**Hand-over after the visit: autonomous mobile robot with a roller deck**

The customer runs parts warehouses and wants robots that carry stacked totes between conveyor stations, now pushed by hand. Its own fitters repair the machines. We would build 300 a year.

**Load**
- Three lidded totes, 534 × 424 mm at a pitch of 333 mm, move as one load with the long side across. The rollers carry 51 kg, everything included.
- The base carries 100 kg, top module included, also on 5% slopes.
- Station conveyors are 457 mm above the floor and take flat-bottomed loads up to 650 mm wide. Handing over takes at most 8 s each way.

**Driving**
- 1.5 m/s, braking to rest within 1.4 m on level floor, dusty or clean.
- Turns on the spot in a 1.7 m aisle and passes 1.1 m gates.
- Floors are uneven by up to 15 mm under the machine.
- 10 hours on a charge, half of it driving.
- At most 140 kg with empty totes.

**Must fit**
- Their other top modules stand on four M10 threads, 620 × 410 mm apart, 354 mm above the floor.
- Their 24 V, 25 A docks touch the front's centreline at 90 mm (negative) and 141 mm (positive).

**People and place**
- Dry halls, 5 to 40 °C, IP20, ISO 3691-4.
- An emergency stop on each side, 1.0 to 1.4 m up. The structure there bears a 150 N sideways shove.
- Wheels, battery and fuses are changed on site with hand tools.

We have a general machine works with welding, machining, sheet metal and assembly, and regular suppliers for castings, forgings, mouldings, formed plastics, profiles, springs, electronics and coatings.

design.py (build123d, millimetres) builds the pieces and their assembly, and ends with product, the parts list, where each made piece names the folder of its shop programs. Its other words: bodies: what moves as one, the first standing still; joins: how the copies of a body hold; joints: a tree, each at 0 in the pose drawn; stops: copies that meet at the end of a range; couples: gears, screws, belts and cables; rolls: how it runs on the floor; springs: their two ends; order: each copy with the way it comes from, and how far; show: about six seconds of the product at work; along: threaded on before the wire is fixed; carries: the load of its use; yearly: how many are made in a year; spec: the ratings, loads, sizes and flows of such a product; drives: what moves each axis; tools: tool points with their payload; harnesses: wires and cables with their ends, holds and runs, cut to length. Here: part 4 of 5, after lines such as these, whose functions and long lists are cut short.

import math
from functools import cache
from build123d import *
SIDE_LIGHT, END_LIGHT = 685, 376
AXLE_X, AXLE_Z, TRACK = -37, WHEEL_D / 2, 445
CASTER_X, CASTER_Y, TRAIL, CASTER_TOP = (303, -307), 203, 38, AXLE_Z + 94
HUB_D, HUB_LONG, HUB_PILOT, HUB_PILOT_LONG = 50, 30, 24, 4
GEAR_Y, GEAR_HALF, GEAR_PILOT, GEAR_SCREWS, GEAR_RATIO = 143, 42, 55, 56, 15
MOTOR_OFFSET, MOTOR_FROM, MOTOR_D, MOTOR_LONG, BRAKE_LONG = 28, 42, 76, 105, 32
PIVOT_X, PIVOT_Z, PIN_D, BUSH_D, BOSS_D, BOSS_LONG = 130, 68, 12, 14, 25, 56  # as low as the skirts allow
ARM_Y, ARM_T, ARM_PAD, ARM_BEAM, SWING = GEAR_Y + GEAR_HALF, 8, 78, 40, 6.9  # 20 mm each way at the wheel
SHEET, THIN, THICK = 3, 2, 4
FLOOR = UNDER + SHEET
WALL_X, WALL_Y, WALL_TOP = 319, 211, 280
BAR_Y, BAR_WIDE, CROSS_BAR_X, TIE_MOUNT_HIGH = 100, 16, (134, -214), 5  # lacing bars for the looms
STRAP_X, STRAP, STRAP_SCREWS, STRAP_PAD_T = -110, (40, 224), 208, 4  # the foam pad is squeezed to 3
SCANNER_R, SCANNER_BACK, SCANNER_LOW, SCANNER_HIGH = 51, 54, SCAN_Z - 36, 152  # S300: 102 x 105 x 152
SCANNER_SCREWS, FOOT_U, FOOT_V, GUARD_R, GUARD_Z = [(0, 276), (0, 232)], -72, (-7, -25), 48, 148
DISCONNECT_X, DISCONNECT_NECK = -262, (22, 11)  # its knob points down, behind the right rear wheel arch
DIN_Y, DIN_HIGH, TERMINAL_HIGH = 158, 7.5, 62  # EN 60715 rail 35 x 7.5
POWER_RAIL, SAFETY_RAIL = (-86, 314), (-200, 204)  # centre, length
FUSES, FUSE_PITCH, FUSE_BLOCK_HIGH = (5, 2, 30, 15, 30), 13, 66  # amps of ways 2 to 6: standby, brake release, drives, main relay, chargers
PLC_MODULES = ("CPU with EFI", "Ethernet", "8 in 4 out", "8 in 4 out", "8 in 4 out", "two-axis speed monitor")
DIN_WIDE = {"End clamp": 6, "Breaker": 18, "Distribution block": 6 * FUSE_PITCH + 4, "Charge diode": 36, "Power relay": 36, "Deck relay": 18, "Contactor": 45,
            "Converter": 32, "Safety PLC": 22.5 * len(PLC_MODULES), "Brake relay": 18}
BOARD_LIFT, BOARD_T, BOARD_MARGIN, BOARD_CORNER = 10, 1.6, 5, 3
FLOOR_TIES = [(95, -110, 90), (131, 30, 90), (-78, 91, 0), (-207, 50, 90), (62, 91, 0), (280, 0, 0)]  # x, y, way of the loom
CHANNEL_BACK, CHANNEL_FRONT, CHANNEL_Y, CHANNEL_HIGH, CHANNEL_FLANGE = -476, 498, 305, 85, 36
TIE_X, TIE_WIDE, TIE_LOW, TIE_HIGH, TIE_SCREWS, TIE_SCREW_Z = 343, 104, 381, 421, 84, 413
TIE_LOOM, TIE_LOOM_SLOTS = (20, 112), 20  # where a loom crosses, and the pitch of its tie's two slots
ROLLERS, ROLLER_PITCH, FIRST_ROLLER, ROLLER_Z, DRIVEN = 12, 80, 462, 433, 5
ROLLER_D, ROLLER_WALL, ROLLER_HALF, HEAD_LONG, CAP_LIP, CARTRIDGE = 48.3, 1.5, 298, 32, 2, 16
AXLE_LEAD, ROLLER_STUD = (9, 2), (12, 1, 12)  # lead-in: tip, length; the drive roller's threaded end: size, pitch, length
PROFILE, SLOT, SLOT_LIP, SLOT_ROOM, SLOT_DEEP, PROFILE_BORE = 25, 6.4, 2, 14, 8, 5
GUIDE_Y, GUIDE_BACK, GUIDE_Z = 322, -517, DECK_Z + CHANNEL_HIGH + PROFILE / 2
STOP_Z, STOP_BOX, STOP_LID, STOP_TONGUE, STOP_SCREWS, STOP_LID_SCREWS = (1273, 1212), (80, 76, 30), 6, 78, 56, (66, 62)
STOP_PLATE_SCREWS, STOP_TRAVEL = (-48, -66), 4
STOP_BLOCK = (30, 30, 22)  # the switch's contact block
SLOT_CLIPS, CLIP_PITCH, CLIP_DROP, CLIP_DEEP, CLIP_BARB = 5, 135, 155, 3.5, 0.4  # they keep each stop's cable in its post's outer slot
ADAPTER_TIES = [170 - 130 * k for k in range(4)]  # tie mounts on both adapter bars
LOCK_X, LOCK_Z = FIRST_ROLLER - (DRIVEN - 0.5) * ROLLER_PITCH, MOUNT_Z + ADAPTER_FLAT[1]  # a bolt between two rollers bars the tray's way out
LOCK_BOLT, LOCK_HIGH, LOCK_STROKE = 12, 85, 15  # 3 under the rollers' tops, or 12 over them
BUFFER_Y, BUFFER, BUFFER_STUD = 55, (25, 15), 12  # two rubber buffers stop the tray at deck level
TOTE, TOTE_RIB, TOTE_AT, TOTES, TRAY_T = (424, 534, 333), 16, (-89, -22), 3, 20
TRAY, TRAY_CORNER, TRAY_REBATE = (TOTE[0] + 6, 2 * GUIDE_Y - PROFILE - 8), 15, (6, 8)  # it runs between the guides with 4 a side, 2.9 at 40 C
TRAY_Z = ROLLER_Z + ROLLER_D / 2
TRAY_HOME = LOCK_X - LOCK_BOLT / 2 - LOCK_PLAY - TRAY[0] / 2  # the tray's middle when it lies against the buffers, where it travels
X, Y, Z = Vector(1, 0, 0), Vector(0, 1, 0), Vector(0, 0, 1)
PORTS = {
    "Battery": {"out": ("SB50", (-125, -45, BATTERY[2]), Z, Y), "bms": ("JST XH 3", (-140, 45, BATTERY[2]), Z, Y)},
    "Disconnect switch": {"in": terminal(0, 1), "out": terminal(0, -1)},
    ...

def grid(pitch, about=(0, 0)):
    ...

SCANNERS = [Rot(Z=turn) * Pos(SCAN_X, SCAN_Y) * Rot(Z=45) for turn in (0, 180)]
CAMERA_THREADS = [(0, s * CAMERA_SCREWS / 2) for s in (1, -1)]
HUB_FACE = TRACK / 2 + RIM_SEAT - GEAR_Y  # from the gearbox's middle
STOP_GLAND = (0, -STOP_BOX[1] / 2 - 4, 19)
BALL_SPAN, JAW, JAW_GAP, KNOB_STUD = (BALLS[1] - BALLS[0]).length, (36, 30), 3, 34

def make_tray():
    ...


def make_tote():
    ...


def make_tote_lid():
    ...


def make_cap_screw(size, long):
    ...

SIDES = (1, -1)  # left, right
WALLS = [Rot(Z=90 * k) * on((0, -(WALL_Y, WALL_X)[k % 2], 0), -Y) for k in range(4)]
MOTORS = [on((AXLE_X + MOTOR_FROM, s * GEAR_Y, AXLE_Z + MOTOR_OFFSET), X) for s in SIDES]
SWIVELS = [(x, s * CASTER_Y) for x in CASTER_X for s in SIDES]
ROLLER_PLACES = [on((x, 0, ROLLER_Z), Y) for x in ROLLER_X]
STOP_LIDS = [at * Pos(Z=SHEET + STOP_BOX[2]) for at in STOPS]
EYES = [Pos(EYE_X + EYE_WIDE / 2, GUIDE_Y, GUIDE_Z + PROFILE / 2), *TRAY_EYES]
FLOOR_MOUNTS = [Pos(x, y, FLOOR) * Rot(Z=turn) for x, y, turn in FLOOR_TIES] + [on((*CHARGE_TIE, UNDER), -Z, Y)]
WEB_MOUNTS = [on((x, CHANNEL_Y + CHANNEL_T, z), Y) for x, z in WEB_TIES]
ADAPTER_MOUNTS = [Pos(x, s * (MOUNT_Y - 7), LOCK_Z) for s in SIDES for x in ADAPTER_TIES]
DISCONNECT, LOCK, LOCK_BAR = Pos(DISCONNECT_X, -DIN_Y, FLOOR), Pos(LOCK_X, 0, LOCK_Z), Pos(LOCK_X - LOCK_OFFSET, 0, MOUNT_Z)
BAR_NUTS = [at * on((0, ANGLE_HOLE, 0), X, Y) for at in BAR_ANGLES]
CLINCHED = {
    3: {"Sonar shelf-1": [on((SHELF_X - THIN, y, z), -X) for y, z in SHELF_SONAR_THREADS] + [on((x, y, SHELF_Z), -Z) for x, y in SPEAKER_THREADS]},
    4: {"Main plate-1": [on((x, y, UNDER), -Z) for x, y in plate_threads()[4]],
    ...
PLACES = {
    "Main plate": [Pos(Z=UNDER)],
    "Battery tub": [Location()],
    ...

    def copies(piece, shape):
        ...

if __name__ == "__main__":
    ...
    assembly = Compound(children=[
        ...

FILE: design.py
        *copies("Eye screw", make_cap_screw(3, 16)),  # Eye screw
        *copies("Tray", make_tray()),  # Tray
        *copies("Tote", make_tote()),  # Tote
        *copies("Tote lid", make_tote_lid()),  # Tote lid
    ])


# ---- What each piece is
PITCH = {3: 0.5, 4: 0.7, 5: 0.8, 6: 1, 8: 1.25, 12: 1.75, 16: 1.5, 22: 1}
STEEL, GALVANISED, TURNING_STEEL, EXTRUSION = "mild steel S235", "galvanised steel DX51D", "free-cutting steel 11SMnPb30", "aluminium 6063-T6"
BLACK_PAINT, WHITE, BLACK, ZINC, ANODISED, YELLOW = "black paint", "#f1ece1 plastic", "black plastic", "zinc steel", "aluminium", "#e8b008 plastic"
GEARMOTOR = ("gearmotor: brushless motor 24 V 250 W 3450 rpm, hypoid gearbox 15:1 on two 6005 bearings, spring brake 24 V 0.35 N m, "
             "encoder 1024 lines with a second, safe sine and cosine output")
CASTER = "swivel caster 125 x 32 with M12 stem, double ball race, 100 kg"
DRIVE_ROLLER = ("motorised roller 48.3 x 610, brushless motor 24 V 40 W with planetary gear, brake and Hall sensors, "
                "11 hex shaft threaded at the lead and sprung at the far end")
DISCONNECT_UNIT = "battery disconnect switch 48 V 63 A, for a 22 mm hole"
LOCK_UNIT = "locking solenoid 24 V 12 W with lead and two end-position contacts, 12 mm bolt sprung out by 15 mm, 1500 N across"
END_BEARING, BELT_HEAD = "conveyor bearing in a barbed plastic housing for tube 48.3 x 1.5, 11 hex bore", "round-belt head with ball bearing for tube 48.3 x 1.5, 11 hex bore"
STOP_UNIT, TABLET_UNIT = "emergency stop switch 22 mm, 2 NC, twist release, in its lid", "tablet 9.7 inch with its own battery, wireless"
BALL_UNIT = "25 mm rubber ball on a two-hole aluminium base"
CRADLE, CLAMP_ARM = "sprung tablet cradle clip with 25 mm ball", "double socket clamp arm with wing knob for 25 mm balls"


def made(piece, material, finish, **more):
    return piece, {"folder": piece.lower().replace(" ", "_"), "material": material, "finish": finish, **more}


def bought(piece, name, finish=None, grams=None, **more):
    return piece, {"bought": name, **({"finish": finish} if finish else {}), **({"grams": grams} if grams else {}), **more}


def thread(size, start, end, points=((0, 0),), plane=Plane.XY, male=False, pitch=None):
    return [{"male": male, "d": size, "pitch": pitch or PITCH[size], "from": plane.from_local_coords((*p, start)), "to": plane.from_local_coords((*p, end))}
            for p in points]


PIECES = dict([
    made("Main plate", STEEL, BLACK_PAINT),
    made("Battery tub", STEEL, BLACK_PAINT),
    made("Battery stop", STEEL, BLACK_PAINT),
    made("Side wall", STEEL, BLACK_PAINT),
    made("End wall", STEEL, BLACK_PAINT),
    made("Load post", STEEL, BLACK_PAINT),
    made("Post plug", STEEL, BLACK_PAINT),
    made("Caster seat", STEEL, BLACK_PAINT),
    made("Pivot lug", STEEL, BLACK_PAINT),
    made("Lacing bar", STEEL, BLACK_PAINT),
    made("Cross bar", STEEL, BLACK_PAINT),
    made("Service panel", STEEL, BLACK_PAINT),
    made("Socket tab", STEEL, BLACK_PAINT),
    bought("Clinch nut M3", "CLINCH M3"),
    bought("Clinch nut M4", "CLINCH M4"),
    bought("Clinch nut M5", "CLINCH M5"),
    made("Swing arm", STEEL, BLACK_PAINT),
    made("Arm boss", STEEL, BLACK_PAINT),
    made("Spring seat", STEEL, BLACK_PAINT),
    bought("Pivot bush", "flanged polymer plain bearing 12 x 14 x 15", "dark grey plastic", 1.2, material="acetal (POM)"),
    made("Pivot pin", "stainless steel 303", "stainless steel"),
    bought("Pin clip", "DIN6799 9"),
    made("Wheel spring", "spring steel", "blackened steel"),
    made("Spring guide", TURNING_STEEL, ZINC),
    made("Bump sleeve", "rubber NR", "black rubber"),
    made("Bump pad", "rubber NR", "black rubber"),
    made("Rebound washer", "rubber NR", "black rubber"),
    bought("Guide bolt", "ISO4762 M8x16"),
    bought("Gearbox", GEARMOTOR, "dark grey paint", 1100, material="aluminium A380",
           threads=[t for s in SIDES for t in thread(6, s * GEAR_HALF, s * (GEAR_HALF - 14), grid((GEAR_SCREWS,) * 2))]),
    bought("Output shaft", GEARMOTOR, "steel", 720, material="case-hardening steel 16MnCr5",
           threads=thread(6, HUB_FACE + HUB_PILOT_LONG - 0.5, HUB_FACE + HUB_PILOT_LONG - 18.5)),
    bought("Output bearing outer", GEARMOTOR, "steel", 55),
    bought("Output bearing inner", GEARMOTOR, "steel", 25),
    bought("Lip seal", GEARMOTOR, "black rubber", 15, material="rubber NBR"),
    bought("Bore cover", GEARMOTOR, "black rubber", 15),
    bought("Pinion", GEARMOTOR, "steel", 40),
    bought("Motor stator", GEARMOTOR, BLACK_PAINT, 1150),
    bought("Motor rotor", GEARMOTOR, "steel", 500),
    bought("Motor brake", GEARMOTOR, ZINC, 350),
    bought("Motor encoder", GEARMOTOR, BLACK, 60),
    bought("Gearbox screw", "ISO4762 M6x20"),
    bought("Shaft key", "parallel key DIN 6885 A 5 x 5 x 25", "steel", 5, material="steel C45"),
    made("Wheel hub", "steel C45", "blackened steel"),
    made("Wheel rim", "aluminium 6061-T6", "aluminium"),
    made("Tyre", "TPU", "#1f4f96 rubber"),  # polyurethane, 85 Shore A
    made("End washer", STEEL, ZINC),
    bought("Shaft screw", "ISO7380 M6x16"),
    bought("Wheel bolt", "ISO4762 M5x16"),
    bought("Caster race", CASTER, ZINC, 175, material="steel C45", threads=thread(12, CASTER_TOP, CASTER_TOP + 12, male=True)),
    bought("Caster fork", CASTER, "#6c6e70 paint", 500, material=STEEL),
    bought("Caster wheel", CASTER, "#5c5e60 plastic", 400, material="PA6"),
    made("Scanner bracket", STEEL, BLACK_PAINT),
    made("Scanner guard", STEEL, BLACK_PAINT),
    bought("Scanner", "safety laser scanner 270 degrees, protective fields up to 3 m, 24 V 8 W, two OSSD outputs, 16 field sets switched over EFI, "
           "RS-422 range data (SICK S300)", BLACK, 1200, material="aluminium A380",
           threads=thread(5, -SCANNER_BACK, 9 - SCANNER_BACK, SCANNER_SCREWS, Plane.YZ)),
    bought("Scanner screw", "ISO7380 M5x10"),
    bought("Foot screw", "ISO4762 M5x12"),
    made("Sensor plate", STEEL, BLACK_PAINT),
    bought("Sensor plate screw", "ISO7380 M5x10"),
    made("Camera seat", "PA12", BLACK),
    bought("Camera seat screw", "TAPPING 2.9x9.5"),
    bought("Camera", "depth camera, USB 5 V 2 W (RealSense D435)", BLACK, 72, material="aluminium A380", threads=thread(3, 0, 5, CAMERA_THREADS)),
    bought("Camera screw", "ISO4762 M3x6"),
    made("Pad block", "acetal (POM)", BLACK),
    bought("Pad block screw", "ISO4762 M4x16"),
    made("Charging pad", "copper", "nickel"),
    made("Pad sleeve", "brass C360", "nickel"),
    bought("Pad washer", "ISO7089 M5"),
    bought("Pad screw", "ISO4762 M5x35"),
    made("Sonar holder", "PA12", BLACK),
    bought("Holder screw", "TAPPING 2.9x9.5"),
    bought("Sonar", "ultrasonic range sensor 5 V 15 mA", BLACK, 20),
    bought("Lower sonar screw", "TAPPING 2.9x16"),
    bought("Upper sonar screw", "ISO4762 M3x12"),
    made("Sonar shelf", STEEL, BLACK_PAINT),
    bought("Shelf screw", "ISO7380 M5x8"),
    bought("Loudspeaker", "loudspeaker 50 mm, 8 ohm 2 W, with leads", BLACK, 60),
    bought("Speaker screw", "ISO4762 M3x6"),
    made("Battery mat", "rubber EPDM", "black rubber"),
    bought("Battery", "lithium NMC battery 24 V 60 Ah with BMS protection, thermistor, fuse and CAN port", "#27405e plastic", 11500),
    made("Battery strap", STEEL, ZINC),
    made("Strap pad", "foam", "black rubber"),
    bought("Strap screw", "ISO7380 M5x8"),
    bought("Power rail", f"top-hat rail EN 60715 35 x 7.5, {POWER_RAIL[1]} long", ZINC, 103, material=STEEL),
    bought("Safety rail", f"top-hat rail EN 60715 35 x 7.5, {SAFETY_RAIL[1]} long", ZINC, 67, material=STEEL),
    bought("DIN rail screw", "ISO7380 M5x6"),
    bought("Disconnect switch", DISCONNECT_UNIT, "grey plastic", 165,
           threads=thread(DISCONNECT_NECK[0], -DIN_HIGH, -DIN_HIGH - DISCONNECT_NECK[1], male=True)),
    bought("Disconnect knob", DISCONNECT_UNIT, "#c0281e plastic", 5),
    bought("Disconnect nut", "lock nut M22 x 1", "nickel", 10, material="brass C360", threads=thread(DISCONNECT_NECK[0], 0, 5)),
    bought("Breaker", "circuit breaker 48 V DC 40 A", "light grey plastic", 120),
    bought("Distribution block", f"fused two-pole distribution block 100 A with blade fuses of {', '.join(map(str, FUSES))} A", "grey plastic", 200),
    bought("Charge diode", "ideal-diode decoupling module 24 V, two inputs of 40 A, with an input-present contact", "aluminium", 280),
    bought("Power relay", "power relay 50 A, coil 24 V 1.2 W", BLACK, 130),
    bought("Deck relay", "two-channel safety relay 24 V 6 A with mirror contact and a through terminal", YELLOW, 110),
    bought("Contactor", "safety contactor 40 A with mirror contact, coil 24 V 3 W", "light grey plastic", 290),
    bought("Converter", "DC-DC converter 18-32 V to 24 V 120 W", "aluminium", 420),
    bought("Safety PLC", f"safety PLC 24 V 10 W (SICK Flexi Soft) of these modules: {', '.join(PLC_MODULES)}", YELLOW, 870),
    bought("Brake relay", "two-channel safety relay 24 V for two brake coils of 1 A, with a release input", YELLOW, 110),
    bought("End clamp", "snap-on end clamp with steel claws for top-hat rail 35, 6 wide", "grey plastic", 7, material="PA6"),
    bought("Motor controller", "two-channel brushless motor controller 24 V, 2 x 40 A, with CAN, safe torque off, overvoltage clamp "
           "and a logic supply that precharges its DC link", "#303236 paint", 450, material="aluminium A380"),
    bought("Computer", "fanless computer 24 V 35 W", "aluminium", 750, material="aluminium A380"),
    bought("Router", "dual-band wireless router 24 V 7 W", "white plastic", 200),
    bought("Unit screw", "ISO4762 M4x10"),
    bought("Board spacer", "hexagon spacer M3 x 10, male and female", "brass", 2, material="brass C360",
           threads=thread(3, 0, -5, male=True) + thread(3, BOARD_LIFT, BOARD_LIFT - 7)),
    made("Interface board", "FR4", "green plastic"),
    made("Power board", "FR4", "green plastic"),
    bought("Board screw", "ISO4762 M3x6"),
    bought("Large grommet", "rubber grommet for a 40 mm hole", "black rubber", 5, material="rubber EPDM"),
    bought("Small grommet", "rubber grommet for a 16 mm hole", "black rubber", 2, material="rubber EPDM"),
    bought("Tie mount", "self-adhesive cable tie mount 19 x 9", BLACK, 0.4, material="PA6"),
    made("Connector plate", STEEL, BLACK_PAINT),
    bought("Connector plate screw", "ISO7380 M5x8"),
    bought("Panel socket", "M12 push-pull panel socket, M16 x 1.5 body (power types 16 A)", "nickel", 20, material="brass C360",
           threads=thread(16, 0, -10, male=True)),
    bought("Dust cap", "M12 push-in dust cap", BLACK, 2, material="TPE"),
    bought("Power button", "push button switch 16 mm, 24 V 2 A, with solder tags", "#2a62c8 plastic", 12, threads=thread(16, 0, -16, male=True)),
    bought("Brake release", "latching push button switch 16 mm, 1 NO and 1 NC, 24 V 2 A, with solder tags", BLACK, 12, threads=thread(16, 0, -16, male=True)),
    bought("Panel nut", "lock nut M16 x 1.5", "nickel", 3, material="brass C360", threads=thread(16, 0, 3)),
    made("Hood", "ABS", WHITE),
    made("Skirt", "ABS", WHITE),
    made("Front cover", "ABS", WHITE),
    made("Rear cover", "ABS", WHITE),
    made("Corner cap", "PA12", BLACK),
    made("Cover block", "ABS", WHITE),
    bought("Cover screw", "ISO7380 M5x20"),
    bought("Side tape", f"double-sided acrylic foam tape 21 x 0.8, {SIDE_LIGHT} long", "white plastic", material="foam"),
    bought("End tape", f"double-sided acrylic foam tape 21 x 0.8, {END_LIGHT} long", "white plastic", material="foam"),
    made("Side diffuser", "PC", "#ddd2ff plastic"),
    made("End diffuser", "PC", "#ddd2ff plastic"),
    bought("Side light", "addressable RGB LED tape 5 V 2 W, with socket", "white plastic", 15),
    bought("End light", "addressable RGB LED tape 5 V 1 W, with socket", "white plastic", 9),
    made("Adapter tube", EXTRUSION, ANODISED),
    made("Adapter bar", EXTRUSION, ANODISED),
    made("Lock bar", EXTRUSION, ANODISED),
    bought("Load lock", LOCK_UNIT, ZINC, 340, material=STEEL),
    bought("Lock bolt", LOCK_UNIT, "steel", 55, material="steel C45"),
    bought("Lock screw", "ISO4762 M5x20"),
    made("Crush sleeve", STEEL, ZINC),
    bought("Tube cap", "ribbed end plug for tube 50 x 25", BLACK, 7, material="LDPE"),
    bought("Mount bolt", "ISO4017 M10x30"),
    made("Left channel", GALVANISED, ZINC),
    made("Right channel", GALVANISED, ZINC),
    bought("Deck bolt", "ISO7380 M8x40"),
    bought("Deck nut", "ISO7040 M8"),
    made("Cross tie", GALVANISED, ZINC),
    bought("Tie screw", "ISO7380 M5x10"),
    made("Roller tube", STEEL, ZINC),
    made("Roller axle", "aluminium 6061-T6", "aluminium"),
    bought("Axle pin", "spring pin ISO 8752 3 x 18", "blackened steel", 0.6, material="spring steel"),
    made("Axle spring", "stainless steel 304", "stainless steel"),
    bought("End bearing", END_BEARING, BLACK, 35, material="PA6"),
    bought("End bearing core", END_BEARING, "steel", 15),
    bought("Belt head", BELT_HEAD, "#8b8d8e plastic", 60, material="PA6"),
    bought("Belt head core", BELT_HEAD, "steel", 20),
    bought("Drive roller shell", DRIVE_ROLLER, ZINC, 1250, material=STEEL),
    bought("Drive roller motor", DRIVE_ROLLER, "steel", 1300, material=STEEL,
           threads=thread(ROLLER_STUD[0], CHANNEL_Y, CHANNEL_Y + ROLLER_STUD[2], male=True, pitch=ROLLER_STUD[1])),
    bought("Roller nut", "ribbed lock nut M12 x 1", ZINC, 7, material=STEEL, threads=thread(ROLLER_STUD[0], 0, 6, pitch=ROLLER_STUD[1])),
    bought("Round belt", "polyurethane round belt 5 x 260, stretched 12%", "#b9c4bd plastic", 6, material="TPU"),
    made("Side guide", EXTRUSION, ANODISED),
    made("End bar", EXTRUSION, ANODISED),
    made("Box upright", EXTRUSION, ANODISED),
    made("Buffer arm", EXTRUSION, ANODISED),
    bought("Load buffer", "rubber buffer 25 x 15 on a steel stud M6 x 12", "black rubber", 16, threads=thread(6, 0, -BUFFER_STUD, male=True)),
    bought("End screw washer", "wide washer ISO 7093 M6", ZINC, 3, material=STEEL),
    bought("End screw", "ISO7380 M6x40"),
    made("Front shoe", "steel S355", ZINC),
    made("Rear shoe", "steel S355", ZINC),
    bought("Shoe screw", "ISO7380 M5x18"),
    bought("Post screw", "ISO4762 M6x30"),
    made("Guard post", EXTRUSION, ANODISED),
    made("Corner angle", EXTRUSION, ANODISED),
    bought("Guide nut", "T-slot nut M5, slot 6, with spring ball", ZINC, 4, material=STEEL, threads=thread(5, -0.4, -6)),
    bought("Post nut", "T-slot nut M5, slot 6, with spring ball", ZINC, 4, material=STEEL, threads=thread(5, -0.4, -6)),
    bought("Guide screw", "ISO7380 M5x10"),
    bought("Angle screw", "ISO7380 M5x10", "blackened steel"),
    bought("Profile cap", "end cap for profile 25 x 25", BLACK, 2, material="PA6"),
    made("Side rail", EXTRUSION, ANODISED),
    made("Cross rail", EXTRUSION, ANODISED),
    bought("Rail screw", "ISO4762 M5x8", "blackened steel"),
    bought("Cross rail screw", "ISO7380 M5x30", "blackened steel"),
    bought("Rail plug", "ribbed end plug for tube 25 x 1.5", "#3a3836 plastic", 3, material="LDPE"),
    made("Rail core", "acetal (POM)", "#3a3836 plastic"),
    made("Stop plate", STEEL, BLACK_PAINT),
    bought("Fitting screw", "ISO7380 M5x10", "blackened steel"),
    bought("Stop box", "push-button enclosure base 80 x 76 with cable gland", BLACK, 70, material="PC",
           threads=thread(3, STOP_BOX[2], STOP_BOX[2] - 10, grid(STOP_LID_SCREWS))),
    bought("Stop box screw", "ISO7380 M4x8"),
    bought("Stop lid", STOP_UNIT, "#f2c500 plastic", 35),
    bought("Stop switch", STOP_UNIT, BLACK, 45),
    bought("Stop button", STOP_UNIT, "#c0281e plastic", 15),
    bought("Stop lid screw", "ISO4762 M3x10"),
    bought("Slot clip", "push-in cable clip for slot 6", "light grey plastic", 0.3, material="PA6"),
    bought("Ball base", BALL_UNIT, BLACK_PAINT, 25, material="aluminium A380"),
    bought("Base ball", BALL_UNIT, "black rubber", 8, material="rubber NBR"),
    bought("Socket arm", CLAMP_ARM, BLACK_PAINT, 60, material="aluminium A380", threads=thread(6, -JAW_GAP / 2, -JAW[0] / 2, [(0, BALL_SPAN / 2)], Plane.YZ)),
    bought("Socket jaw", CLAMP_ARM, BLACK_PAINT, 60, material="aluminium A380"),
    bought("Wing knob", CLAMP_ARM, BLACK, 20, threads=thread(6, 0, -KNOB_STUD, male=True)),
    bought("Tablet cradle", CRADLE, BLACK, 270, material="PA6"),
    bought("Cradle ball", CRADLE, "black rubber", 8, material="rubber NBR"),
    bought("Tablet", TABLET_UNIT, "white plastic", 400),
    bought("Tablet screen", TABLET_UNIT, "#08080a plastic", 70),
    made("Control box", "aluminium 5052-H32", "#9a9c98 paint"),
    made("Box lid", "aluminium 5052-H32", "#9a9c98 paint"),
    bought("Reset button", "lit push button switch 16 mm, 24 V 2 A, with solder tags", "#2a62c8 plastic", 12, threads=thread(16, 0, -16, male=True)),
    bought("Box screw", "ISO7380 M5x8"),
    bought("Lid screw", "ISO7380 M4x6"),
    bought("Drive card", "roller drive card 24 V 4 A with zone logic on its own supply, six sensor inputs and outputs for brake and lock", BLACK, 140),
    bought("Terminal strip", "three-tier terminal module 24 V 2 A: it puts two two-channel stops in series and passes reset, lock and eyes on",
           "#3f8f4a plastic", 90),
    bought("Card screw", "ISO7380 M4x8"),
    bought("Gland", "cable gland M16 x 1.5 for 3 to 6 mm", BLACK, 7, material="PA6", threads=thread(16, 0, -8, male=True)),
    bought("Wide gland", "cable gland M16 x 1.5 for 5 to 10 mm", BLACK, 7, material="PA6", threads=thread(16, 0, -8, male=True)),
    bought("Gland nut", "gland lock nut M16 x 1.5", "nickel", 3, material="brass C360", threads=thread(16, 0, 3)),
    made("Eye bracket", STEEL, ZINC),
    bought("Eye bracket screw", "ISO7380 M5x10"),
    bought("Photo eye", "diffuse photoelectric sensor 24 V 30 mA, PNP, with lead", BLACK, 25),
    bought("Tray eye", "photoelectric sensor 24 V 30 mA with background suppression, 5 to 100 mm on black, PNP, with lead", BLACK, 25),
    bought("Eye screw", "ISO4762 M3x16"),
    made("Tray", "HDPE", BLACK),
    bought("Tote", "ribbed stacking tote 534 x 424 x 330", YELLOW, 2400, material="PP", prop=True),
    bought("Tote lid", "stacking lid 534 x 424", YELLOW, 600, material="PP", prop=True),
])


# ---- Bodies, joints and the order of assembly
def each(*pieces):
    return [f"{piece}-{k + 1}" for piece in pieces for k in range(len(PLACES[piece]))]


def share(k, of, *pieces):
    """The copies of these pieces that belong to the k-th of several like units."""
    return [copy for piece in pieces for n in [len(PLACES[piece]) // of] for copy in each(piece)[k * n:(k + 1) * n]]


def joined(how, firsts, seconds):
    """Joins the first copies, in equal shares, to the second ones."""
    return [[copy, seconds[k * len(seconds) // len(firsts)], how] for k, copy in enumerate(firsts)]


def put(copies, way=Z, travel=200):
    return {"put": copies, "from": way, "travel": travel}


def place_of(copy):
    piece, _, number = copy.rpartition("-")
    return PLACES[piece][int(number) - 1]


def out_of(copy):
    return place_of(copy).z_axis.direction


def fit(copies, travel=45, sign=1):
    """Steps that bring copies in along their own Z, those of one direction together."""
    ways = {}
    for copy in copies:
        ways.setdefault(tuple(round(sign * v, 5) + 0.0 for v in out_of(copy)), []).append(copy)
    return [put(same, way, travel) for way, same in ways.items()]


def under_bar(copies, across):
    """Brings copies down beside a lacing bar or a post's flange, across under it, and down to their seats."""
    return {"put": copies, "path": [Z * 30, across, Z * 170]}


def group(name, first, *steps):
    return {"group": name, "steps": [{"put": first}, *steps]}


def clinch_nuts(sheet):
    owners = {size: [copy for copy, places in sheets.items() for _ in places] for size, sheets in CLINCHED.items()}
    return [f"Clinch nut M{size}-{k + 1}" for size in owners for k, owner in enumerate(owners[size]) if owner == sheet]


def nutted(*copies):
    """The names under which sheets go in: as a group, if they have clinch nuts."""
    return [f"@{copy} with nuts" if copy in NUTTED_SHEETS else copy for copy in copies]


def hinge(name, base, at, axis, **more):
    return {"name": name, "type": "hinge", "on": base, "moves": name, "at": at, "axis": axis, **more}


HANDS = ("left", "right")
NUTTED_SHEETS = sorted({sheet for sheets in CLINCHED.values() for sheet in sheets})
CORNERS = [f"{end} {hand}" for end in ("front", "rear") for hand in HANDS]
ROLLER_NAMES = ["drive roller" if k == DRIVEN else f"roller {k + 1}" for k in range(ROLLERS)]
ROLLER_HEADS = each("Belt head")[:DRIVEN] + each("Drive roller shell") + each("Belt head")[DRIVEN:]
GEAR_FIXED = ("Gearbox", "Output bearing outer", "Lip seal", "Bore cover", "Motor stator", "Motor brake", "Motor encoder")
WALL_COPIES = ["Side wall-1", "End wall-1", "Side wall-2", "End wall-2"]
COVER_COPIES = ["Skirt-1", "Front cover-1", "Skirt-2", "Rear cover-1"]
LIGHT_COPIES = ["Side light-1", "End light-1", "Side light-2", "End light-2"]
DIFFUSER_COPIES, TAPE_COPIES = ([copy.replace("light", piece) for copy in LIGHT_COPIES] for piece in ("diffuser", "tape"))
BLOCK_SHARES = [slice(0, 3), slice(3, 5), slice(5, 8), slice(8, 10)]
DIN_UNITS = sorted(each(*DIN_WIDE), key=lambda copy: place_of(copy).position.X)
SAFETY_UNITS, POWER_UNITS = ([copy for copy in DIN_UNITS if s * place_of(copy).position.Y > 0] for s in SIDES)
STACK = ["Tray-1", *[copy for k in range(TOTES) for copy in share(k, TOTES, "Tote", "Tote lid")]]
LOAD_BACK = TRAY_HOME - TOTE_AT[0]
LOAD_OUT = FIRST_ROLLER - TOTE_AT[0] + TRAY[0] / 2  # the tray has left the first roller for the station's conveyor
HOME = math.ceil(math.degrees(2 * LOAD_BACK / ROLLER_D))  # the rollers' turn that brings the tray against the buffers

BODIES, JOINTS, COUPLES, END_STOPS = {"chassis": ["Main plate-1"]}, [], [], []
for k, (hand, s) in enumerate(zip(HANDS, SIDES)):
    BODIES[f"{hand} arm"] = share(k, 2, "Swing arm", "Arm boss", "Spring seat", "Pivot bush", "Gearbox screw", *GEAR_FIXED)
    BODIES[f"{hand} wheel"] = share(k, 2, "Output shaft", "Output bearing inner", "Shaft key", "Wheel hub", "Wheel rim", "Tyre", "End washer", "Shaft screw",
                                    "Wheel bolt")
    BODIES[f"{hand} rotor"] = share(k, 2, "Motor rotor", "Pinion")
    JOINTS += [hinge(f"{hand} arm", "chassis", (PIVOT_X, s * (ARM_Y + BOSS_LONG / 2), PIVOT_Z), Y,
                     range=[-SWING, SWING]),  # the wheel rises over a sill, or drops into a dip
               hinge(f"{hand} wheel", f"{hand} arm", (AXLE_X, s * TRACK / 2, AXLE_Z), Y),
               hinge(f"{hand} rotor", f"{hand} arm", MOTORS[k].position, X)]
    COUPLES.append({"follows": f"{hand} rotor", "drive": f"{hand} wheel", "ratio": s * GEAR_RATIO, "between": share(k, 2, "Pinion", "Output shaft"),
                    "unit": True})
    END_STOPS += [{"joint": f"{hand} arm", "at": at, "between": share(k, 2, *pieces)}
                  for at, *pieces in ((SWING, "Gearbox", "Bump pad"), (-SWING, "Spring seat", "Rebound washer"))]
for k, corner in enumerate(CORNERS):
    BODIES[f"{corner} swivel"], BODIES[f"{corner} caster"] = share(k, 4, "Caster fork"), share(k, 4, "Caster wheel")
    JOINTS += [hinge(f"{corner} swivel", "chassis", (*SWIVELS[k], CASTER_TOP - 15), Z),
               hinge(f"{corner} caster", f"{corner} swivel", PLACES["Caster wheel"][k].position, out_of(f"Caster wheel-{k + 1}"))]
for k, name in enumerate(ROLLER_NAMES):
    BODIES[name] = each("Drive roller shell") if k == DRIVEN else share(k - (k > DRIVEN), ROLLERS - 1, "Roller tube", "End bearing", "Belt head")
    JOINTS.append(hinge(name, "chassis", ROLLER_PLACES[k].position, Y))
for k in [*range(DRIVEN - 1, -1, -1), *range(DRIVEN + 1, ROLLERS)]:
    driver = k + 1 if k < DRIVEN else k - 1
    COUPLES.append({"follows": ROLLER_NAMES[k], "drive": ROLLER_NAMES[driver], "between": [ROLLER_HEADS[k], ROLLER_HEADS[driver]],
                    "belt": f"Round belt-{min(k, driver) + 1}"})
BODIES["load"] = STACK
JOINTS.append({"name": "load", "type": "slide", "on": "chassis", "moves": "load", "at": (TOTE_AT[0], 0, TRAY_Z), "axis": X, "range": [LOAD_BACK, LOAD_OUT],
               "lifts_off": True, "comes_out": True})
COUPLES.append({"follows": "load", "drive": "drive roller", "between": ["Tray-1", "Drive roller shell-1"], "friction": True})
END_STOPS.append({"joint": "load", "at": LOAD_BACK, "between": ["Tray-1", "Load buffer-1"]})
BODIES["load lock"], BODIES["disconnect"] = ["Lock bolt-1"], ["Disconnect knob-1"]
JOINTS += [{"name": "load lock", "type": "slide", "on": "chassis", "moves": "load lock", "at": (LOCK_X, 0, ROLLER_Z), "axis": Z, "range": [0, LOCK_STROKE],
            "after": {"drive roller": HOME}},
           hinge("disconnect", "chassis", DISCONNECT.position, Z, range=[0, 90])]
for k, name in enumerate(("rear stop", "front stop")):
    BODIES[name] = share(k, 2, "Stop button")
    JOINTS.append({"name": name, "type": "slide", "on": "chassis", "moves": name, "at": STOP_LIDS[k].position, "axis": -out_of(f"Stop button-{k + 1}"),
                   "range": [0, STOP_TRAVEL]})

JOINS = [
    *[[nut, sheet, "press"] for sheet in NUTTED_SHEETS for nut in clinch_nuts(sheet)],
    # MIG fillet and stitch welds
    *joined("weld", each("Battery stop"), ["Battery tub-1"]),
    *joined("weld", each("Battery tub", "Side wall", "End wall", "Load post", "Caster seat", "Pivot lug", "Service panel", "Socket tab"), ["Main plate-1"]),
    *joined("weld", each("Post plug"), each("Load post")),
    *joined("weld", each("Load post"), each("End wall")),
    *joined("weld", each("Load post"), each("Side wall")[::-1] * 2),
    *joined("weld", each("Lacing bar") * 2, each("End wall")),
    *joined("weld", each("Cross bar") * 2, each("Lacing bar")),
    *joined("weld", each("Arm boss", "Spring seat"), each("Swing arm") * 2),
    *joined("weld", each("Adapter bar") * 2, each("Adapter tube")),
    *joined("weld", each("Lock bar") * 2, each("Adapter bar")),
    *joined("press", each("Pivot bush"), each("Arm boss")),
    *joined("press", each("Bump sleeve", "Rebound washer"), each("Spring guide") * 2),
    *joined("glue", each("Bump pad"), ["Main plate-1"]),
    *joined("overmould", each("Tyre"), each("Wheel rim")),
    ["Battery mat-1", "Battery tub-1", "glue"], ["Strap pad-1", "Battery strap-1", "glue"], ["Dust cap-1", "Panel socket-1", "press"],
    *joined("glue", each("Tie mount"), ["Main plate-1"] * len(FLOOR_MOUNTS) + ["Left channel-1"] * len(WEB_MOUNTS)
            + [bar for bar in each("Adapter bar") for _ in ADAPTER_TIES]),
    *joined("snap", POWER_UNITS, ["Power rail-1"]), *joined("snap", SAFETY_UNITS, ["Safety rail-1"]),
    *joined("snap", each("Large grommet"), ["Main plate-1"]),
    *joined("snap", each("Small grommet"), [*WALL_COPIES, "End wall-2", "Main plate-1"]),
    *[join for cover, blocks in zip(COVER_COPIES, BLOCK_SHARES) for join in joined("glue", each("Cover block")[blocks], [cover])],
    *joined("snap", each("Corner cap"), ["Main plate-1"]),
    *joined("glue", TAPE_COPIES, COVER_COPIES), *joined("glue", LIGHT_COPIES + DIFFUSER_COPIES, TAPE_COPIES * 2),
    *[["Hood-1", plug, "rests"] for plug in each("Post plug")],
    *joined("press", each("Tube cap"), each("Adapter tube")),
    *joined("press", each("End bearing", "Belt head"), each("Roller tube") * 2),
    *joined("press", each("Axle pin"), each("Roller axle")),
    *joined("press", each("Profile cap"), each("Side guide", "Box upright", "Guard post", "Side guide")),
    *joined("snap", each("Slot clip"), ["Guard post-4", "Guard post-1"]),
    *joined("press", each("Rail plug"), each("Side rail")),
    *joined("clamp", each("Socket arm", "Socket jaw") * 2, each("Base ball", "Cradle ball")),
    *joined("glue", each("Base ball", "Cradle ball"), each("Ball base", "Tablet cradle")),
    ["Tablet-1", "Tablet cradle-1", "snap"], ["Tablet screen-1", "Tablet-1", "glue"],
    *joined("rests", STACK[1:], STACK[:-1]),
]


def drive_unit(k):
    """Builds one drive on the bench, hangs it in its lugs and fits its spring."""
    hand, out = HANDS[k], Y * SIDES[k]

    def mine(*pieces):
        return share(k, 2, *pieces)

    return [group(f"{hand} drive", mine("Swing arm"), put(mine("Arm boss"), out, 30), put(mine("Spring seat"), out, 30), *fit(mine("Pivot bush")),
                  put(mine(*GEAR_FIXED, "Output shaft", "Output bearing inner", "Motor rotor", "Pinion"), -out, 80), *fit(mine("Gearbox screw")),
                  put(mine("Shaft key"), -Z, 20), *[put(mine(piece), out, 60) for piece in ("Wheel hub", "End washer", "Shaft screw")]),
            put([f"@{hand} drive"], -Z), put(mine("Pivot pin"), out, 90), put(mine("Pin clip"), X, 40),
            group(f"{hand} tyred rim", mine("Wheel rim"), {"put": mine("Tyre"), "in_place": "poured"}),  # moulded onto the rim
            put([f"@{hand} tyred rim"], out, 60), *fit(mine("Wheel bolt")),
            # The spring goes in free, with the arm hanging down, and the arm is clamped up on it for the guide
            group(f"{hand} spring", mine("Wheel spring"), put(mine("Bump sleeve"), Z, 90)),
            {"put": [f"@{hand} spring"], "path": [X * -12, out * 60]},  # between the tyre and the outer lug
            group(f"{hand} guide", mine("Spring guide"), put(mine("Rebound washer"), Z, 120)), put([f"@{hand} guide"], -Z, 130), *fit(mine("Guide bolt"))]

def idler(k):
    def mine(*pieces):
        return share(k, ROLLERS - 1, *pieces)

    return group(f"idler {k + 1}", mine("Roller axle"), put(mine("Axle pin"), Z, 25), put(mine("Axle spring"), -Y, 70), put(mine("Roller tube"), -Y, 620),
                 put(mine("End bearing", "End bearing core"), -Y, 45), put(mine("Belt head", "Belt head core"), Y, 75))


def mount_eye(number):
    return [put([f"@eye {number}"], Z, 30), *fit([f"Eye bracket screw-{number}"])]


def cover(k):
    return [group(f"cover {k + 1}", [COVER_COPIES[k]], put(each("Cover block")[BLOCK_SHARES[k]], -out_of(COVER_COPIES[k]), 50),
                  *[put([layer[k]], Z, 20) for layer in (TAPE_COPIES, LIGHT_COPIES, DIFFUSER_COPIES)]),
            put([f"@cover {k + 1}"], out_of(COVER_COPIES[k]), 90)]


# Caster stems and all screws in metal go in with medium thread-locker; the deck nuts have nylon inserts.
ORDER = [
    *[group(f"{sheet} with nuts", [sheet], *fit(clinch_nuts(sheet), 8)) for sheet in NUTTED_SHEETS],
    # The chassis is welded in a jig
    group("tub", nutted("Battery tub-1"), put(each("Battery stop"))),
    {"put": nutted("Main plate-1")}, put(each("Caster seat", "Pivot lug", "Socket tab"), -Z, 30), put(["@tub"], -Z),
    put(each("Load post")), *[put([wall]) for wall in nutted(*WALL_COPIES)], put(each("Post plug", "Service panel")),
    group("lacing frame", ["Lacing bar-1"], put(each("Cross bar"), -Z, 20), put(["Lacing bar-2"], Z, 20)), put(["@lacing frame"]),
    *fit(each("Large grommet", "Small grommet"), 15),
    # Drives
    put(each("Bump pad"), -Z), *drive_unit(0), *drive_unit(1),
    # Electrics
    *[under_bar([copy], Y * -place_of(copy).position.Y) for copy in each("Motor controller", "Computer", "Router")],
    put(each("Board spacer", "Power rail", "Safety rail")), under_bar(each("Tie mount")[:len(FLOOR_TIES)], (X + Y) * -20),
    *fit([f"Tie mount-{len(FLOOR_MOUNTS)}"]),
    *fit(each("DIN rail screw", "Unit screw"), 200),
    put(each("Disconnect switch", "Disconnect knob")), *fit(each("Disconnect nut")),
    *[under_bar([copy], X * 10) for copy in POWER_UNITS + SAFETY_UNITS], put(each("Interface board", "Power board")), *fit(each("Board screw"), 200),
    group("top sockets", ["Connector plate-1"], *fit(each("Panel socket")[:4]), *fit(each("Panel nut")[:4], 20)), put(["@top sockets"], -Y, 40),
    {"put": each("Connector plate screw"), "path": [Y * -150, Z * 120]},
    *fit(["Panel socket-5", "Power button-1", "Brake release-1", "Dust cap-1"], 25), *fit(each("Panel nut")[5:-1], 15),
    {"put": ["Panel nut-5"], "path": [(X - Y) * 8, Z * -120]},
    # Sensors
    *[step for k, at in enumerate(SCANNERS) for step in (
        group(f"scanner {k + 1}", share(k, 2, "Scanner bracket"), put(share(k, 2, "Scanner"), at.x_axis.direction, 40), *fit(share(k, 2, "Scanner screw"))),
        put(nutted(f"Scanner guard-{k + 1}"), -Z, 40), put([f"@scanner {k + 1}"], at.x_axis.direction, 90), *fit(share(k, 2, "Foot screw")))],
    put(nutted("Sonar shelf-1"), X, 40), *fit(each("Shelf screw", "Loudspeaker") + each("Sonar")[2:], 20), *fit(each("Speaker screw", "Upper sonar screw")),
    # Battery; the looms are laid after it
    put(["Battery mat-1"], Z, 320), put(["Battery-1"], Z, 320),
    group("strap", ["Battery strap-1"], put(["Strap pad-1"], -Z, 20)), {**put(["@strap"]), "turn": {"at": (STRAP_X, 0, FLOOR), "axis": Z, "angle": 45}},
    *[under_bar([copy], Y * -30 * s) for copy, s in zip(each("Strap screw"), SIDES)],
    # The nose gets its pad leads on the bench. It is held before the tub and plugged in; each lower sonar is plugged in outside its holder.
    *[group(f"camera {k + 1}", share(k, 2, "Camera seat"), *fit(share(k, 2, "Camera")), *fit(share(k, 2, "Camera screw"))) for k in range(2)],
    group("nose", ["Sensor plate-1"], *[put([copy], X, 45) for copy in ("@camera 1", "@camera 2", "Pad block-1")],
          *fit(each("Camera seat screw", "Pad block screw")), *fit(each("Pad sleeve")), *fit(each("Charging pad", "Pad washer")), *fit(each("Pad screw")),
          *[put([copy], Y * s, 30) for copy, s in zip(each("Sonar holder"), SIDES)], *fit(each("Holder screw"), 20)),
    put(["@nose"], X, 90), *fit(each("Sensor plate screw"), 15), *fit(each("Sonar")[:2]), *fit(each("Lower sonar screw")),
    # Casters and covers
    *[put(share(k, 4, "Caster race", "Caster fork", "Caster wheel"), -Z, 40) for k in range(4)],
    *[step for k in range(4) for step in cover(k)],
    *[put([cap], (X - Y).normalized() * s, 60) for cap, s in zip(each("Corner cap"), SIDES)],
    *fit(each("Cover screw"), 140), put(["Hood-1"]),
    # The deck is squared on a bench. The rollers lie in a comb of V-blocks, which holds their pitch against the belts and clocks their hexagons;
    # the slot nuts are set to a gauge in each guide before it is laid on, and their spring balls keep them there.
    *[idler(k) for k in range(ROLLERS - 1)],
    *[group(f"eye {k + 1}", [f"Eye bracket-{k + 1}"], put([eye], Z, 50), *fit(share(k, len(EYES), "Eye screw"), 20))
      for k, eye in enumerate(each("Photo eye", "Tray eye"))],
    *[group(f"cross tie {k}", nutted(f"Cross tie-{k}"), *mount_eye(eye)) for k, eye in ((1, 2), (2, 4))],
    group("end bar", ["End bar-1"], *[put([nut], Y * s, 30) for nut, s in zip(each("Guide nut"), SIDES)]),
    *[group(f"{hand} side guide", [guide], put([nut for nut in each("Guide nut")[len(BAR_NUTS):] if s * place_of(nut).position.Y > 0], X, 1000))
      for hand, guide, s in zip(HANDS, each("Side guide"), SIDES)],
    group("deck", ["Right channel-1"], *[put([f"@idler {k + 1}"], Y, 8) for k in range(ROLLERS - 1)],
          put(each("Drive roller shell", "Drive roller motor"), Y, 8),
          *[{"put": [belt], "in_place": "threaded"} for belt in each("Round belt")], put(["Left channel-1"], Y, 30),
          *[put([f"@cross tie {k}"], -Z, 60) for k in (1, 2)], *fit(each("Tie screw", "Roller nut")),
          *fit(each("Tie mount")[len(FLOOR_MOUNTS):-len(ADAPTER_MOUNTS)]),
          *[put([f"@{hand} side guide"], Z, 30) for hand in HANDS],
          *[put(each("Front shoe", "Rear shoe")[k::2], Y * s, 60) for k, s in enumerate(SIDES)],
          *fit(each("Guide screw", "Shoe screw"), 25), put(each("Deck bolt"), Z, 45),
          put(["@end bar"], -X, 40), put(each("Box upright", "Buffer arm"), Z, 30), *fit(each("End screw washer")), *fit(each("End screw", "Load buffer"))),
    group("adapter", ["Adapter tube-1"], put(each("Adapter bar"), Z, 40), put(["Adapter tube-2"], -X, 30), put(["Lock bar-1"], Z, 40),
          *fit(each("Tie mount")[-len(ADAPTER_MOUNTS):]), *mount_eye(3),
          put(each("Load lock", "Lock bolt"), Z, 40), *fit(each("Lock screw")), *[put(each("Crush sleeve")[k::2], Y * s, 30) for k, s in enumerate(SIDES)]),
    put(["@adapter"]), *fit(each("Mount bolt")), put(["@deck"]), *fit(each("Deck nut", "Tube cap"), 20),
    # Guard, stops, control box and tablet
    put(each("Guard post")), *fit(each("Post screw"), 30), put(each("Post nut"), Z, 880), put(each("Corner angle"), Z, 40), *fit(each("Angle screw"), 20),
    *fit(each("Profile cap"), 20),
    *[put(each("Side rail")[k::2], Y * -s, 30) for k, s in enumerate(SIDES)], put(each("Cross rail"), Y, 760), *fit(each("Rail core")),
    *fit(each("Rail screw", "Cross rail screw", "Rail plug")),
    *[put(nutted(plate), out_of(plate), 45) for plate in each("Stop plate")], put(each("Ball base", "Base ball"), -Y, 45), *fit(each("Fitting screw"), 12),
    *fit(each("Stop box")), *fit(each("Stop box screw")),
    *[put(share(k, 2, "Slot clip"), Y * -s, 20) for k, s in enumerate(SIDES)],
    *mount_eye(1),
    put(nutted("Control box-1"), -X, 45), *fit(each("Box screw", "Drive card", "Terminal strip", "Gland", "Wide gland"), 25),
    *fit(each("Card screw", "Gland nut"), 20),
    # The deck is wired, and then its three boxes are shut
    *fit(each("Stop lid", "Stop switch", "Stop button")), *fit(each("Stop lid screw")),
    group("lid", ["Box lid-1"], *fit(each("Reset button"), 25), *fit(each("Panel nut")[-1:], 20)), put(["@lid"], -X, 140), *fit(each("Lid screw")),
    put(each("Socket arm", "Socket jaw", "Wing knob"), out_of("Socket arm-1"), 45), put(each("Tablet cradle", "Cradle ball"), out_of("Socket arm-1"), 40),
    *fit(each("Tablet", "Tablet screen")),
    *[put([copy], Z, 900) for copy in STACK],
]

# ---- Wiring
# Rails
#   VBAT, 24 V 33 A: battery > disconnect switch > breaker (40 A) > distribution block, in 10 mm2. Each way of the block has its own fuse.
#   CHARGE, 25 A: dock pads, or cable socket (15 A) > charge diode > way 6 (30 A). The diode keeps pads and socket dead and tells when they are fed.
#   STANDBY_24V, 1 A: way 2 (5 A) > fuse F4 > interface board, which makes 5 V 2 A and 3.3 V, reads the power button and pulls in the main relay.
#   +24V, 8 A: way 5 (15 A) > main relay. Fuse F2 (2 A) feeds the router, F3 (7.5 A) the converter.
#   STEADY_24V, 3.6 A: converter > computer and safety PLC; the PLC feeds scanners, contactor coils, brakes and the motor controller's logic.
#   DRIVE_24V, 24 A: way 4 (30 A) > both contactors in series > motor controller, in 6 mm2.
#   DECK_24V, 0.3 A: fuse F1 (5 A) > top socket 3 > the roller drive card's logic and the eyes. It stays on in every stop.
#   DECK_SAFE, 3 A: fuse F1 > deck relay > top socket 3 > the card's power stage, for the roller and the lock's coil.
#   RELEASE_24V, 0.7 A: way 3 (2 A) > brake release > brake relay. It frees the wheels of a robot that is switched off.
# Loads
#   Wheel motors (12 A, 30 A peak) and encoders: motor controller, by the two motor looms. It shares the CAN bus with the battery's BMS.
#   Wheel brakes: brake relay, which the safety PLC switches on two channels.
#   Roller motor with brake and Hall sensors: drive card. Load lock and tray eyes: terminal strip, and on to the card.
#   The lock's two contacts, the front tray eye and the deck relay's mirror contact: safety PLC, which switches that relay on two channels.
#   Scanners: range data over RS-422 to the computer; OSSD and EFI to the safety PLC, which picks their fields by the wheels' speed and direction.
#   Stop buttons (two channels, in series), reset button, charging plug's pilot loop and brake release: safety PLC.
#   Cameras and interface board: computer, over USB. Sonars, lights and loudspeaker: interface board.
# Stops (IEC 61800-5-2, SS1)
#   A field is entered: the PLC orders a quick stop, watches the ramp, then takes the torque off and closes the brakes. The contactors stay closed.
#   A stop button, overspeed, the charging plug or the brake release: the same, and both contactors then open until the reset is pressed.
#   The controller's logic and the encoders stay on, and keep the DC link charged.
# Interlock of travel and deck, in the safety PLC
#   The deck relay closes only at standstill, with the wheels' torque off, the fields clear and no stop pressed. Open, it leaves the roller braked.
#   The wheels get torque only with the deck relay open, the bolt out and the front tray eye clear: a tray is then behind the bolt, or there is none.
MAIN_WIRE, POWER_WIRE, BRANCH_WIRE = "10 mm2 silicone", "6 mm2 silicone", "2.5 mm2 silicone"
MOTOR_AMPS, RELAY_AMPS, STANDBY_AMPS, DOCK_AMPS, CHARGER_AMPS, BRAKE_AMPS = 12, 8, 1, 25, 15, 0.35
MAIN_AMPS = 2 * MOTOR_AMPS + RELAY_AMPS + STANDBY_AMPS
COLOURS = ("brown", "white", "blue", "black", "grey", "pink", "green", "yellow", "red", "violet", "orange", "light blue")
LOOM_Z = FLOOR + TIE_MOUNT_HIGH + 3
STOP_NETS = ("STOP_A_OUT", "STOP_A_IN", "STOP_B_OUT", "STOP_B_IN")
RESET_NETS = ("RESET_OUT", "RESET_IN", "RESET_LAMP", "GND")
DECK_NETS = ("DECK_RUN", "DECK_BACK", "DECK_UNLOCK", "DECK_ENTRY", "DECK_LOADED", "DECK_LOCKED", "GND")
BOLT_NETS = ("BOLT_TEST", "BOLT_IN", "BOLT_OUT")
TRAY_NETS = {"clear": "TRAY_FRONT", "middle": "TRAY_MIDDLE", "home": "TRAY_HOME"}
SAFETY_NETS = (*STOP_NETS, *RESET_NETS, *BOLT_NETS, TRAY_NETS["clear"])
CAN_NETS = ("CAN_H", "CAN_L", "GND")


def end(copy, by, at, out, row=X, **more):
    """A wire end on a copy, given in the piece's coordinates."""
    place = Plane(place_of(copy))
    return {"on": copy, "by": by, "at": place.from_local_coords(at), "out": place.from_local_coords(out) - place.origin,
            "row": place.from_local_coords(row) - place.origin, **more}


def port(copy, name, **more):
    return end(copy, *PORTS[copy.rpartition("-")[0]][name], **more)


def coded(copy, name):
    return port(copy, name, keyed="coding pins")


def header(board, ref, **more):
    return {"board": f"{board} board-1", "ref": ref, **more}


def socket_back(number, pitch=2.5):
    return end(f"Panel socket-{number}", "solder", (0, 0, -10), -Z, pitch=pitch)


def button_back(copy):
    return end(copy, "solder", (0, 0, -16), -Z, pitch=2)


def tie(copy, at, along=X):
    return {"tie": copy, "at": at, "along": along}


def on_bar(side, x, lift):
    """A tie on a lacing bar, with the loom's middle so far over it, or under it if negative."""
    return tie(f"Lacing bar-{SIDES.index(side) + 1}", (x, side * BAR_Y, WALL_TOP + lift + SHEET * (lift > 0)))


def on_cross_bar(number, y, lift):
    return tie(f"Cross bar-{number}", (CROSS_BAR_X[number - 1], y, WALL_TOP + lift - SHEET * (lift < 0)), Y)


def on_wall(k, along, lift=3):
    """A tie through a slot of the right, front, left or rear wall, with the loom on the wall's top edge."""
    return tie(WALL_COPIES[k], (WALLS[k] * Pos(along, WALL_TOP + lift, SHEET / 2)).position, WALLS[k].x_axis.direction)


def on_mount(number, lift):
    at = PLACES["Tie mount"][number - 1]
    return tie(f"Tie mount-{number}", (at * Pos(Z=TIE_MOUNT_HIGH + lift)).position, at.x_axis.direction)


def in_gland(copy):
    return {"by": copy, "at": (place_of(copy) * Pos(Z=8)).position, "along": Z}


def in_box(*names):
    """Plugs in the control box: they go on once the cable is through its gland."""
    return {name: {**coded("Drive card-1" if name in PORTS["Drive card"] else "Terminal strip-1", name), "fitted_in_place": True} for name in names}


def on_cross_tie(number, side, lift):
    return tie(f"Cross tie-{number}", (SIDES[number - 1] * (TIE_X + TIE_LOOM[0]), side * TIE_LOOM[1], TIE_LOW + SHEET + lift))


def on_adapter(side, lift):
    """The ties t1 to t4 along an adapter bar, from the front."""
    first = len(FLOOR_MOUNTS + WEB_MOUNTS) + SIDES.index(side) * len(ADAPTER_TIES)
    return {f"t{k}": on_mount(first + k, lift) for k in range(1, len(ADAPTER_TIES) + 1)}


def under_end_bar(y, drop):
    return tie("End bar-1", (GUIDE_BACK + PROFILE / 2, y, GUIDE_Z - PROFILE / 2 - drop), Y)


def cable(kind, start, finish, nets, amps=0.1, first=1, step=1):
    """Its cores take the pins in turn: from first, by step, at the start; from 1 at the finish."""
    return {"kind": kind, "from": start, "to": finish, "cores": [[net, str(first + k * step), str(k + 1), COLOURS[k], amps] for k, net in enumerate(nets)]}


def ready(kind, d, start, finish, amps=0.4):
    return {"kind": kind, "d": d, "from": start, "to": finish, "amps": amps}


def pair(net, start, finish, amps, pins, size="AWG20"):
    return [[net, f"{start}.{pins[0]}", f"{finish}.1", f"{size} red", amps], ["GND", f"{start}.{pins[1]}", f"{finish}.2", f"{size} black", amps]]


def singles(nets, start, finish, size, amps):
    """One wire for each net, pin to pin."""
    return [[net, f"{start}.{k + 1}", f"{finish}.{k + 1}", f"{size} {COLOURS[k]}", amps] for k, net in enumerate(nets)]


def with_box(places):
    """Ends and glands of a loom that is tied down first, while the deck's rear is open, and led into the control box once that is fitted."""
    return {name: {**place, "after": "Card screw-1"} for name, place in places.items()}


def harness(name, ends, holds, runs, after="Strap screw-2", **contents):
    return {"name": name, "after": after, "ends": ends, "holds": holds, "runs": runs, **contents}


def link(name, net, start, finish, rise, long, size, amps):
    """One wire that arches from terminal to terminal."""
    ends = {"a": port(*start), "b": port(*finish)}
    return harness(name, ends, {}, [["a", long, (ends["a"]["at"] + ends["b"]["at"]) / 2 + Z * rise, "b"]], wires=[[net, "a.1", "b.1", f"{size} red", amps]])


def motor_loom(k, holds, runs):
    """The leads leave the gearmotor over its pivot, where the arm's swing moves them least."""
    n, up = k + 1, Y
    ends = {"motor": end(f"Motor stator-{n}", "lead", (0, MOTOR_D / 2, MOTOR_LONG - 6), up + Z / 3, pitch=4.2),
            "encoder": end(f"Motor encoder-{n}", "lead", (0, 26, 5), up - Z / 4),
            **{f"{name} plug": port("Motor controller-1", f"{name}{n}", keyed="cut to reach one channel") for name in ("motor", "encoder")}}
    return harness(f"{HANDS[k].capitalize()} motor loom", ends, holds, runs,
                   wires=[[f"MOTOR{n}_{phase}", f"motor.{pin}", f"motor plug.{pin}", f"{BRANCH_WIRE} {colour}", MOTOR_AMPS]
                          for pin, (phase, colour) in enumerate(zip("UVW", ("yellow", "green", "blue")), 1)],
                   cables=[cable("7x0.14 screened robot cable", "encoder", "encoder plug",
                                 [f"ENCODER{n}_{net}" for net in ("5V", "GND", "A", "B", "HALL_U", "HALL_V", "HALL_W")], 0.05)])


def stop_ends(k):
    """The jacket ends in the box, and the cores go on to the terminals at the switch's far end."""
    return {"stop": end(f"Stop switch-{k}", "screw", (0, STOP_BLOCK[1] / 2, STOP_GLAND[2] - STOP_BOX[2]), Y, pitch=2),
            "jacket": {"by": "strip", "at": (PLACES["Stop box"][k - 1] * Pos(STOP_GLAND)).position + Z * 16, "along": Z}}


def stop_slack(k):
    """The cores lie round the switch, so that the lid can be held 60 off and wired."""
    return ["stop", 100, *[(PLACES["Stop box"][k - 1] * Pos(x, y, 12)).position for x, y in ((18, 27), (31, 2), (20, -20))], "jacket", 13, "box"]


def stop_gland(k):
    return {"by": f"Stop box-{k}", "at": (PLACES["Stop box"][k - 1] * Pos(STOP_GLAND)).position + Z * 3, "along": Z}


def in_post(k):
    return {f"p{n}": {"by": copy, "at": place_of(copy).position, "along": Z} for n, copy in enumerate(share(k, 2, "Slot clip"), 1)}


BLOCK, DIODE, MAIN_RELAY, DECK_RELAY, PLC, BRAKE_RELAY = each("Distribution block", "Charge diode", "Power relay", "Deck relay", "Safety PLC", "Brake relay")
DOWN_THE_POST = [stop for n in range(1, SLOT_CLIPS + 1) for stop in (CLIP_PITCH + 0.5, f"p{n}")][1:]
DOCK_PAIR = (318, -30, 80)  # in the tub's nose, where the leads to the sensor plate have 100 of slack
HARNESSES = [
    harness("Pad leads",
            {**{f"pad{k}": end(f"Pad washer-{k}", "ring M5", (0, 0, 1), -X, Z) for k in (1, 2)},
             "pair": {"by": "XT90", "at": DOCK_PAIR, "out": X, "row": Z, "mates": "Power loom.pair", "after": "@nose"}}, {},
            [["pair", 58, (368, -30, 86), "pad1"], ["pair", 95, (360, -34, 100), (372, -30, 135), "pad2"]], after="Pad washer-1",
            wires=[["GND", "pair.1", "pad1.1", f"{POWER_WIRE} black", DOCK_AMPS], ["DOCK", "pair.2", "pad2.1", f"{POWER_WIRE} red", DOCK_AMPS]]),
    harness("Battery lead", {"battery": port("Battery-1", "out"), "switch": port("Disconnect switch-1", "in"), "minus": port(BLOCK, "minus1")},
            {"t": on_cross_bar(2, -70, 6)},
            [["battery", 145, (-180, -22, 262), "t"], ["t", 130, (-240, -122, 296), "switch"], ["t", 165, (-205, -172, 288), "minus"]],
            wires=[["BATTERY", "battery.1", "switch.1", f"{MAIN_WIRE} red", MAIN_AMPS], ["GND", "battery.2", "minus.1", f"{MAIN_WIRE} black", MAIN_AMPS]]),
    link("Switch link", "SWITCHED", ("Disconnect switch-1", "out"), ("Breaker-1", "in"), 27, 64, MAIN_WIRE, MAIN_AMPS),
    link("Breaker link", "VBAT", ("Breaker-1", "out"), (BLOCK, "plus1"), 27, 64, MAIN_WIRE, MAIN_AMPS),
    link("Charge link", "CHARGE", (BLOCK, "plus6"), (DIODE, "out"), 26, 61, POWER_WIRE, DOCK_AMPS),
    link("Main link", "RELAY_FEED", (BLOCK, "plus5"), (MAIN_RELAY, "in"), 48, 130, BRANCH_WIRE, RELAY_AMPS),
    link("Contactor link", "DRIVE_FEED", (BLOCK, "plus4"), ("Contactor-1", "L1"), 42, 190, POWER_WIRE, 2 * MOTOR_AMPS),
    link("Drive link", "DRIVE_MID", ("Contactor-1", "T1"), ("Contactor-2", "L1"), 62, 155, POWER_WIRE, 2 * MOTOR_AMPS),
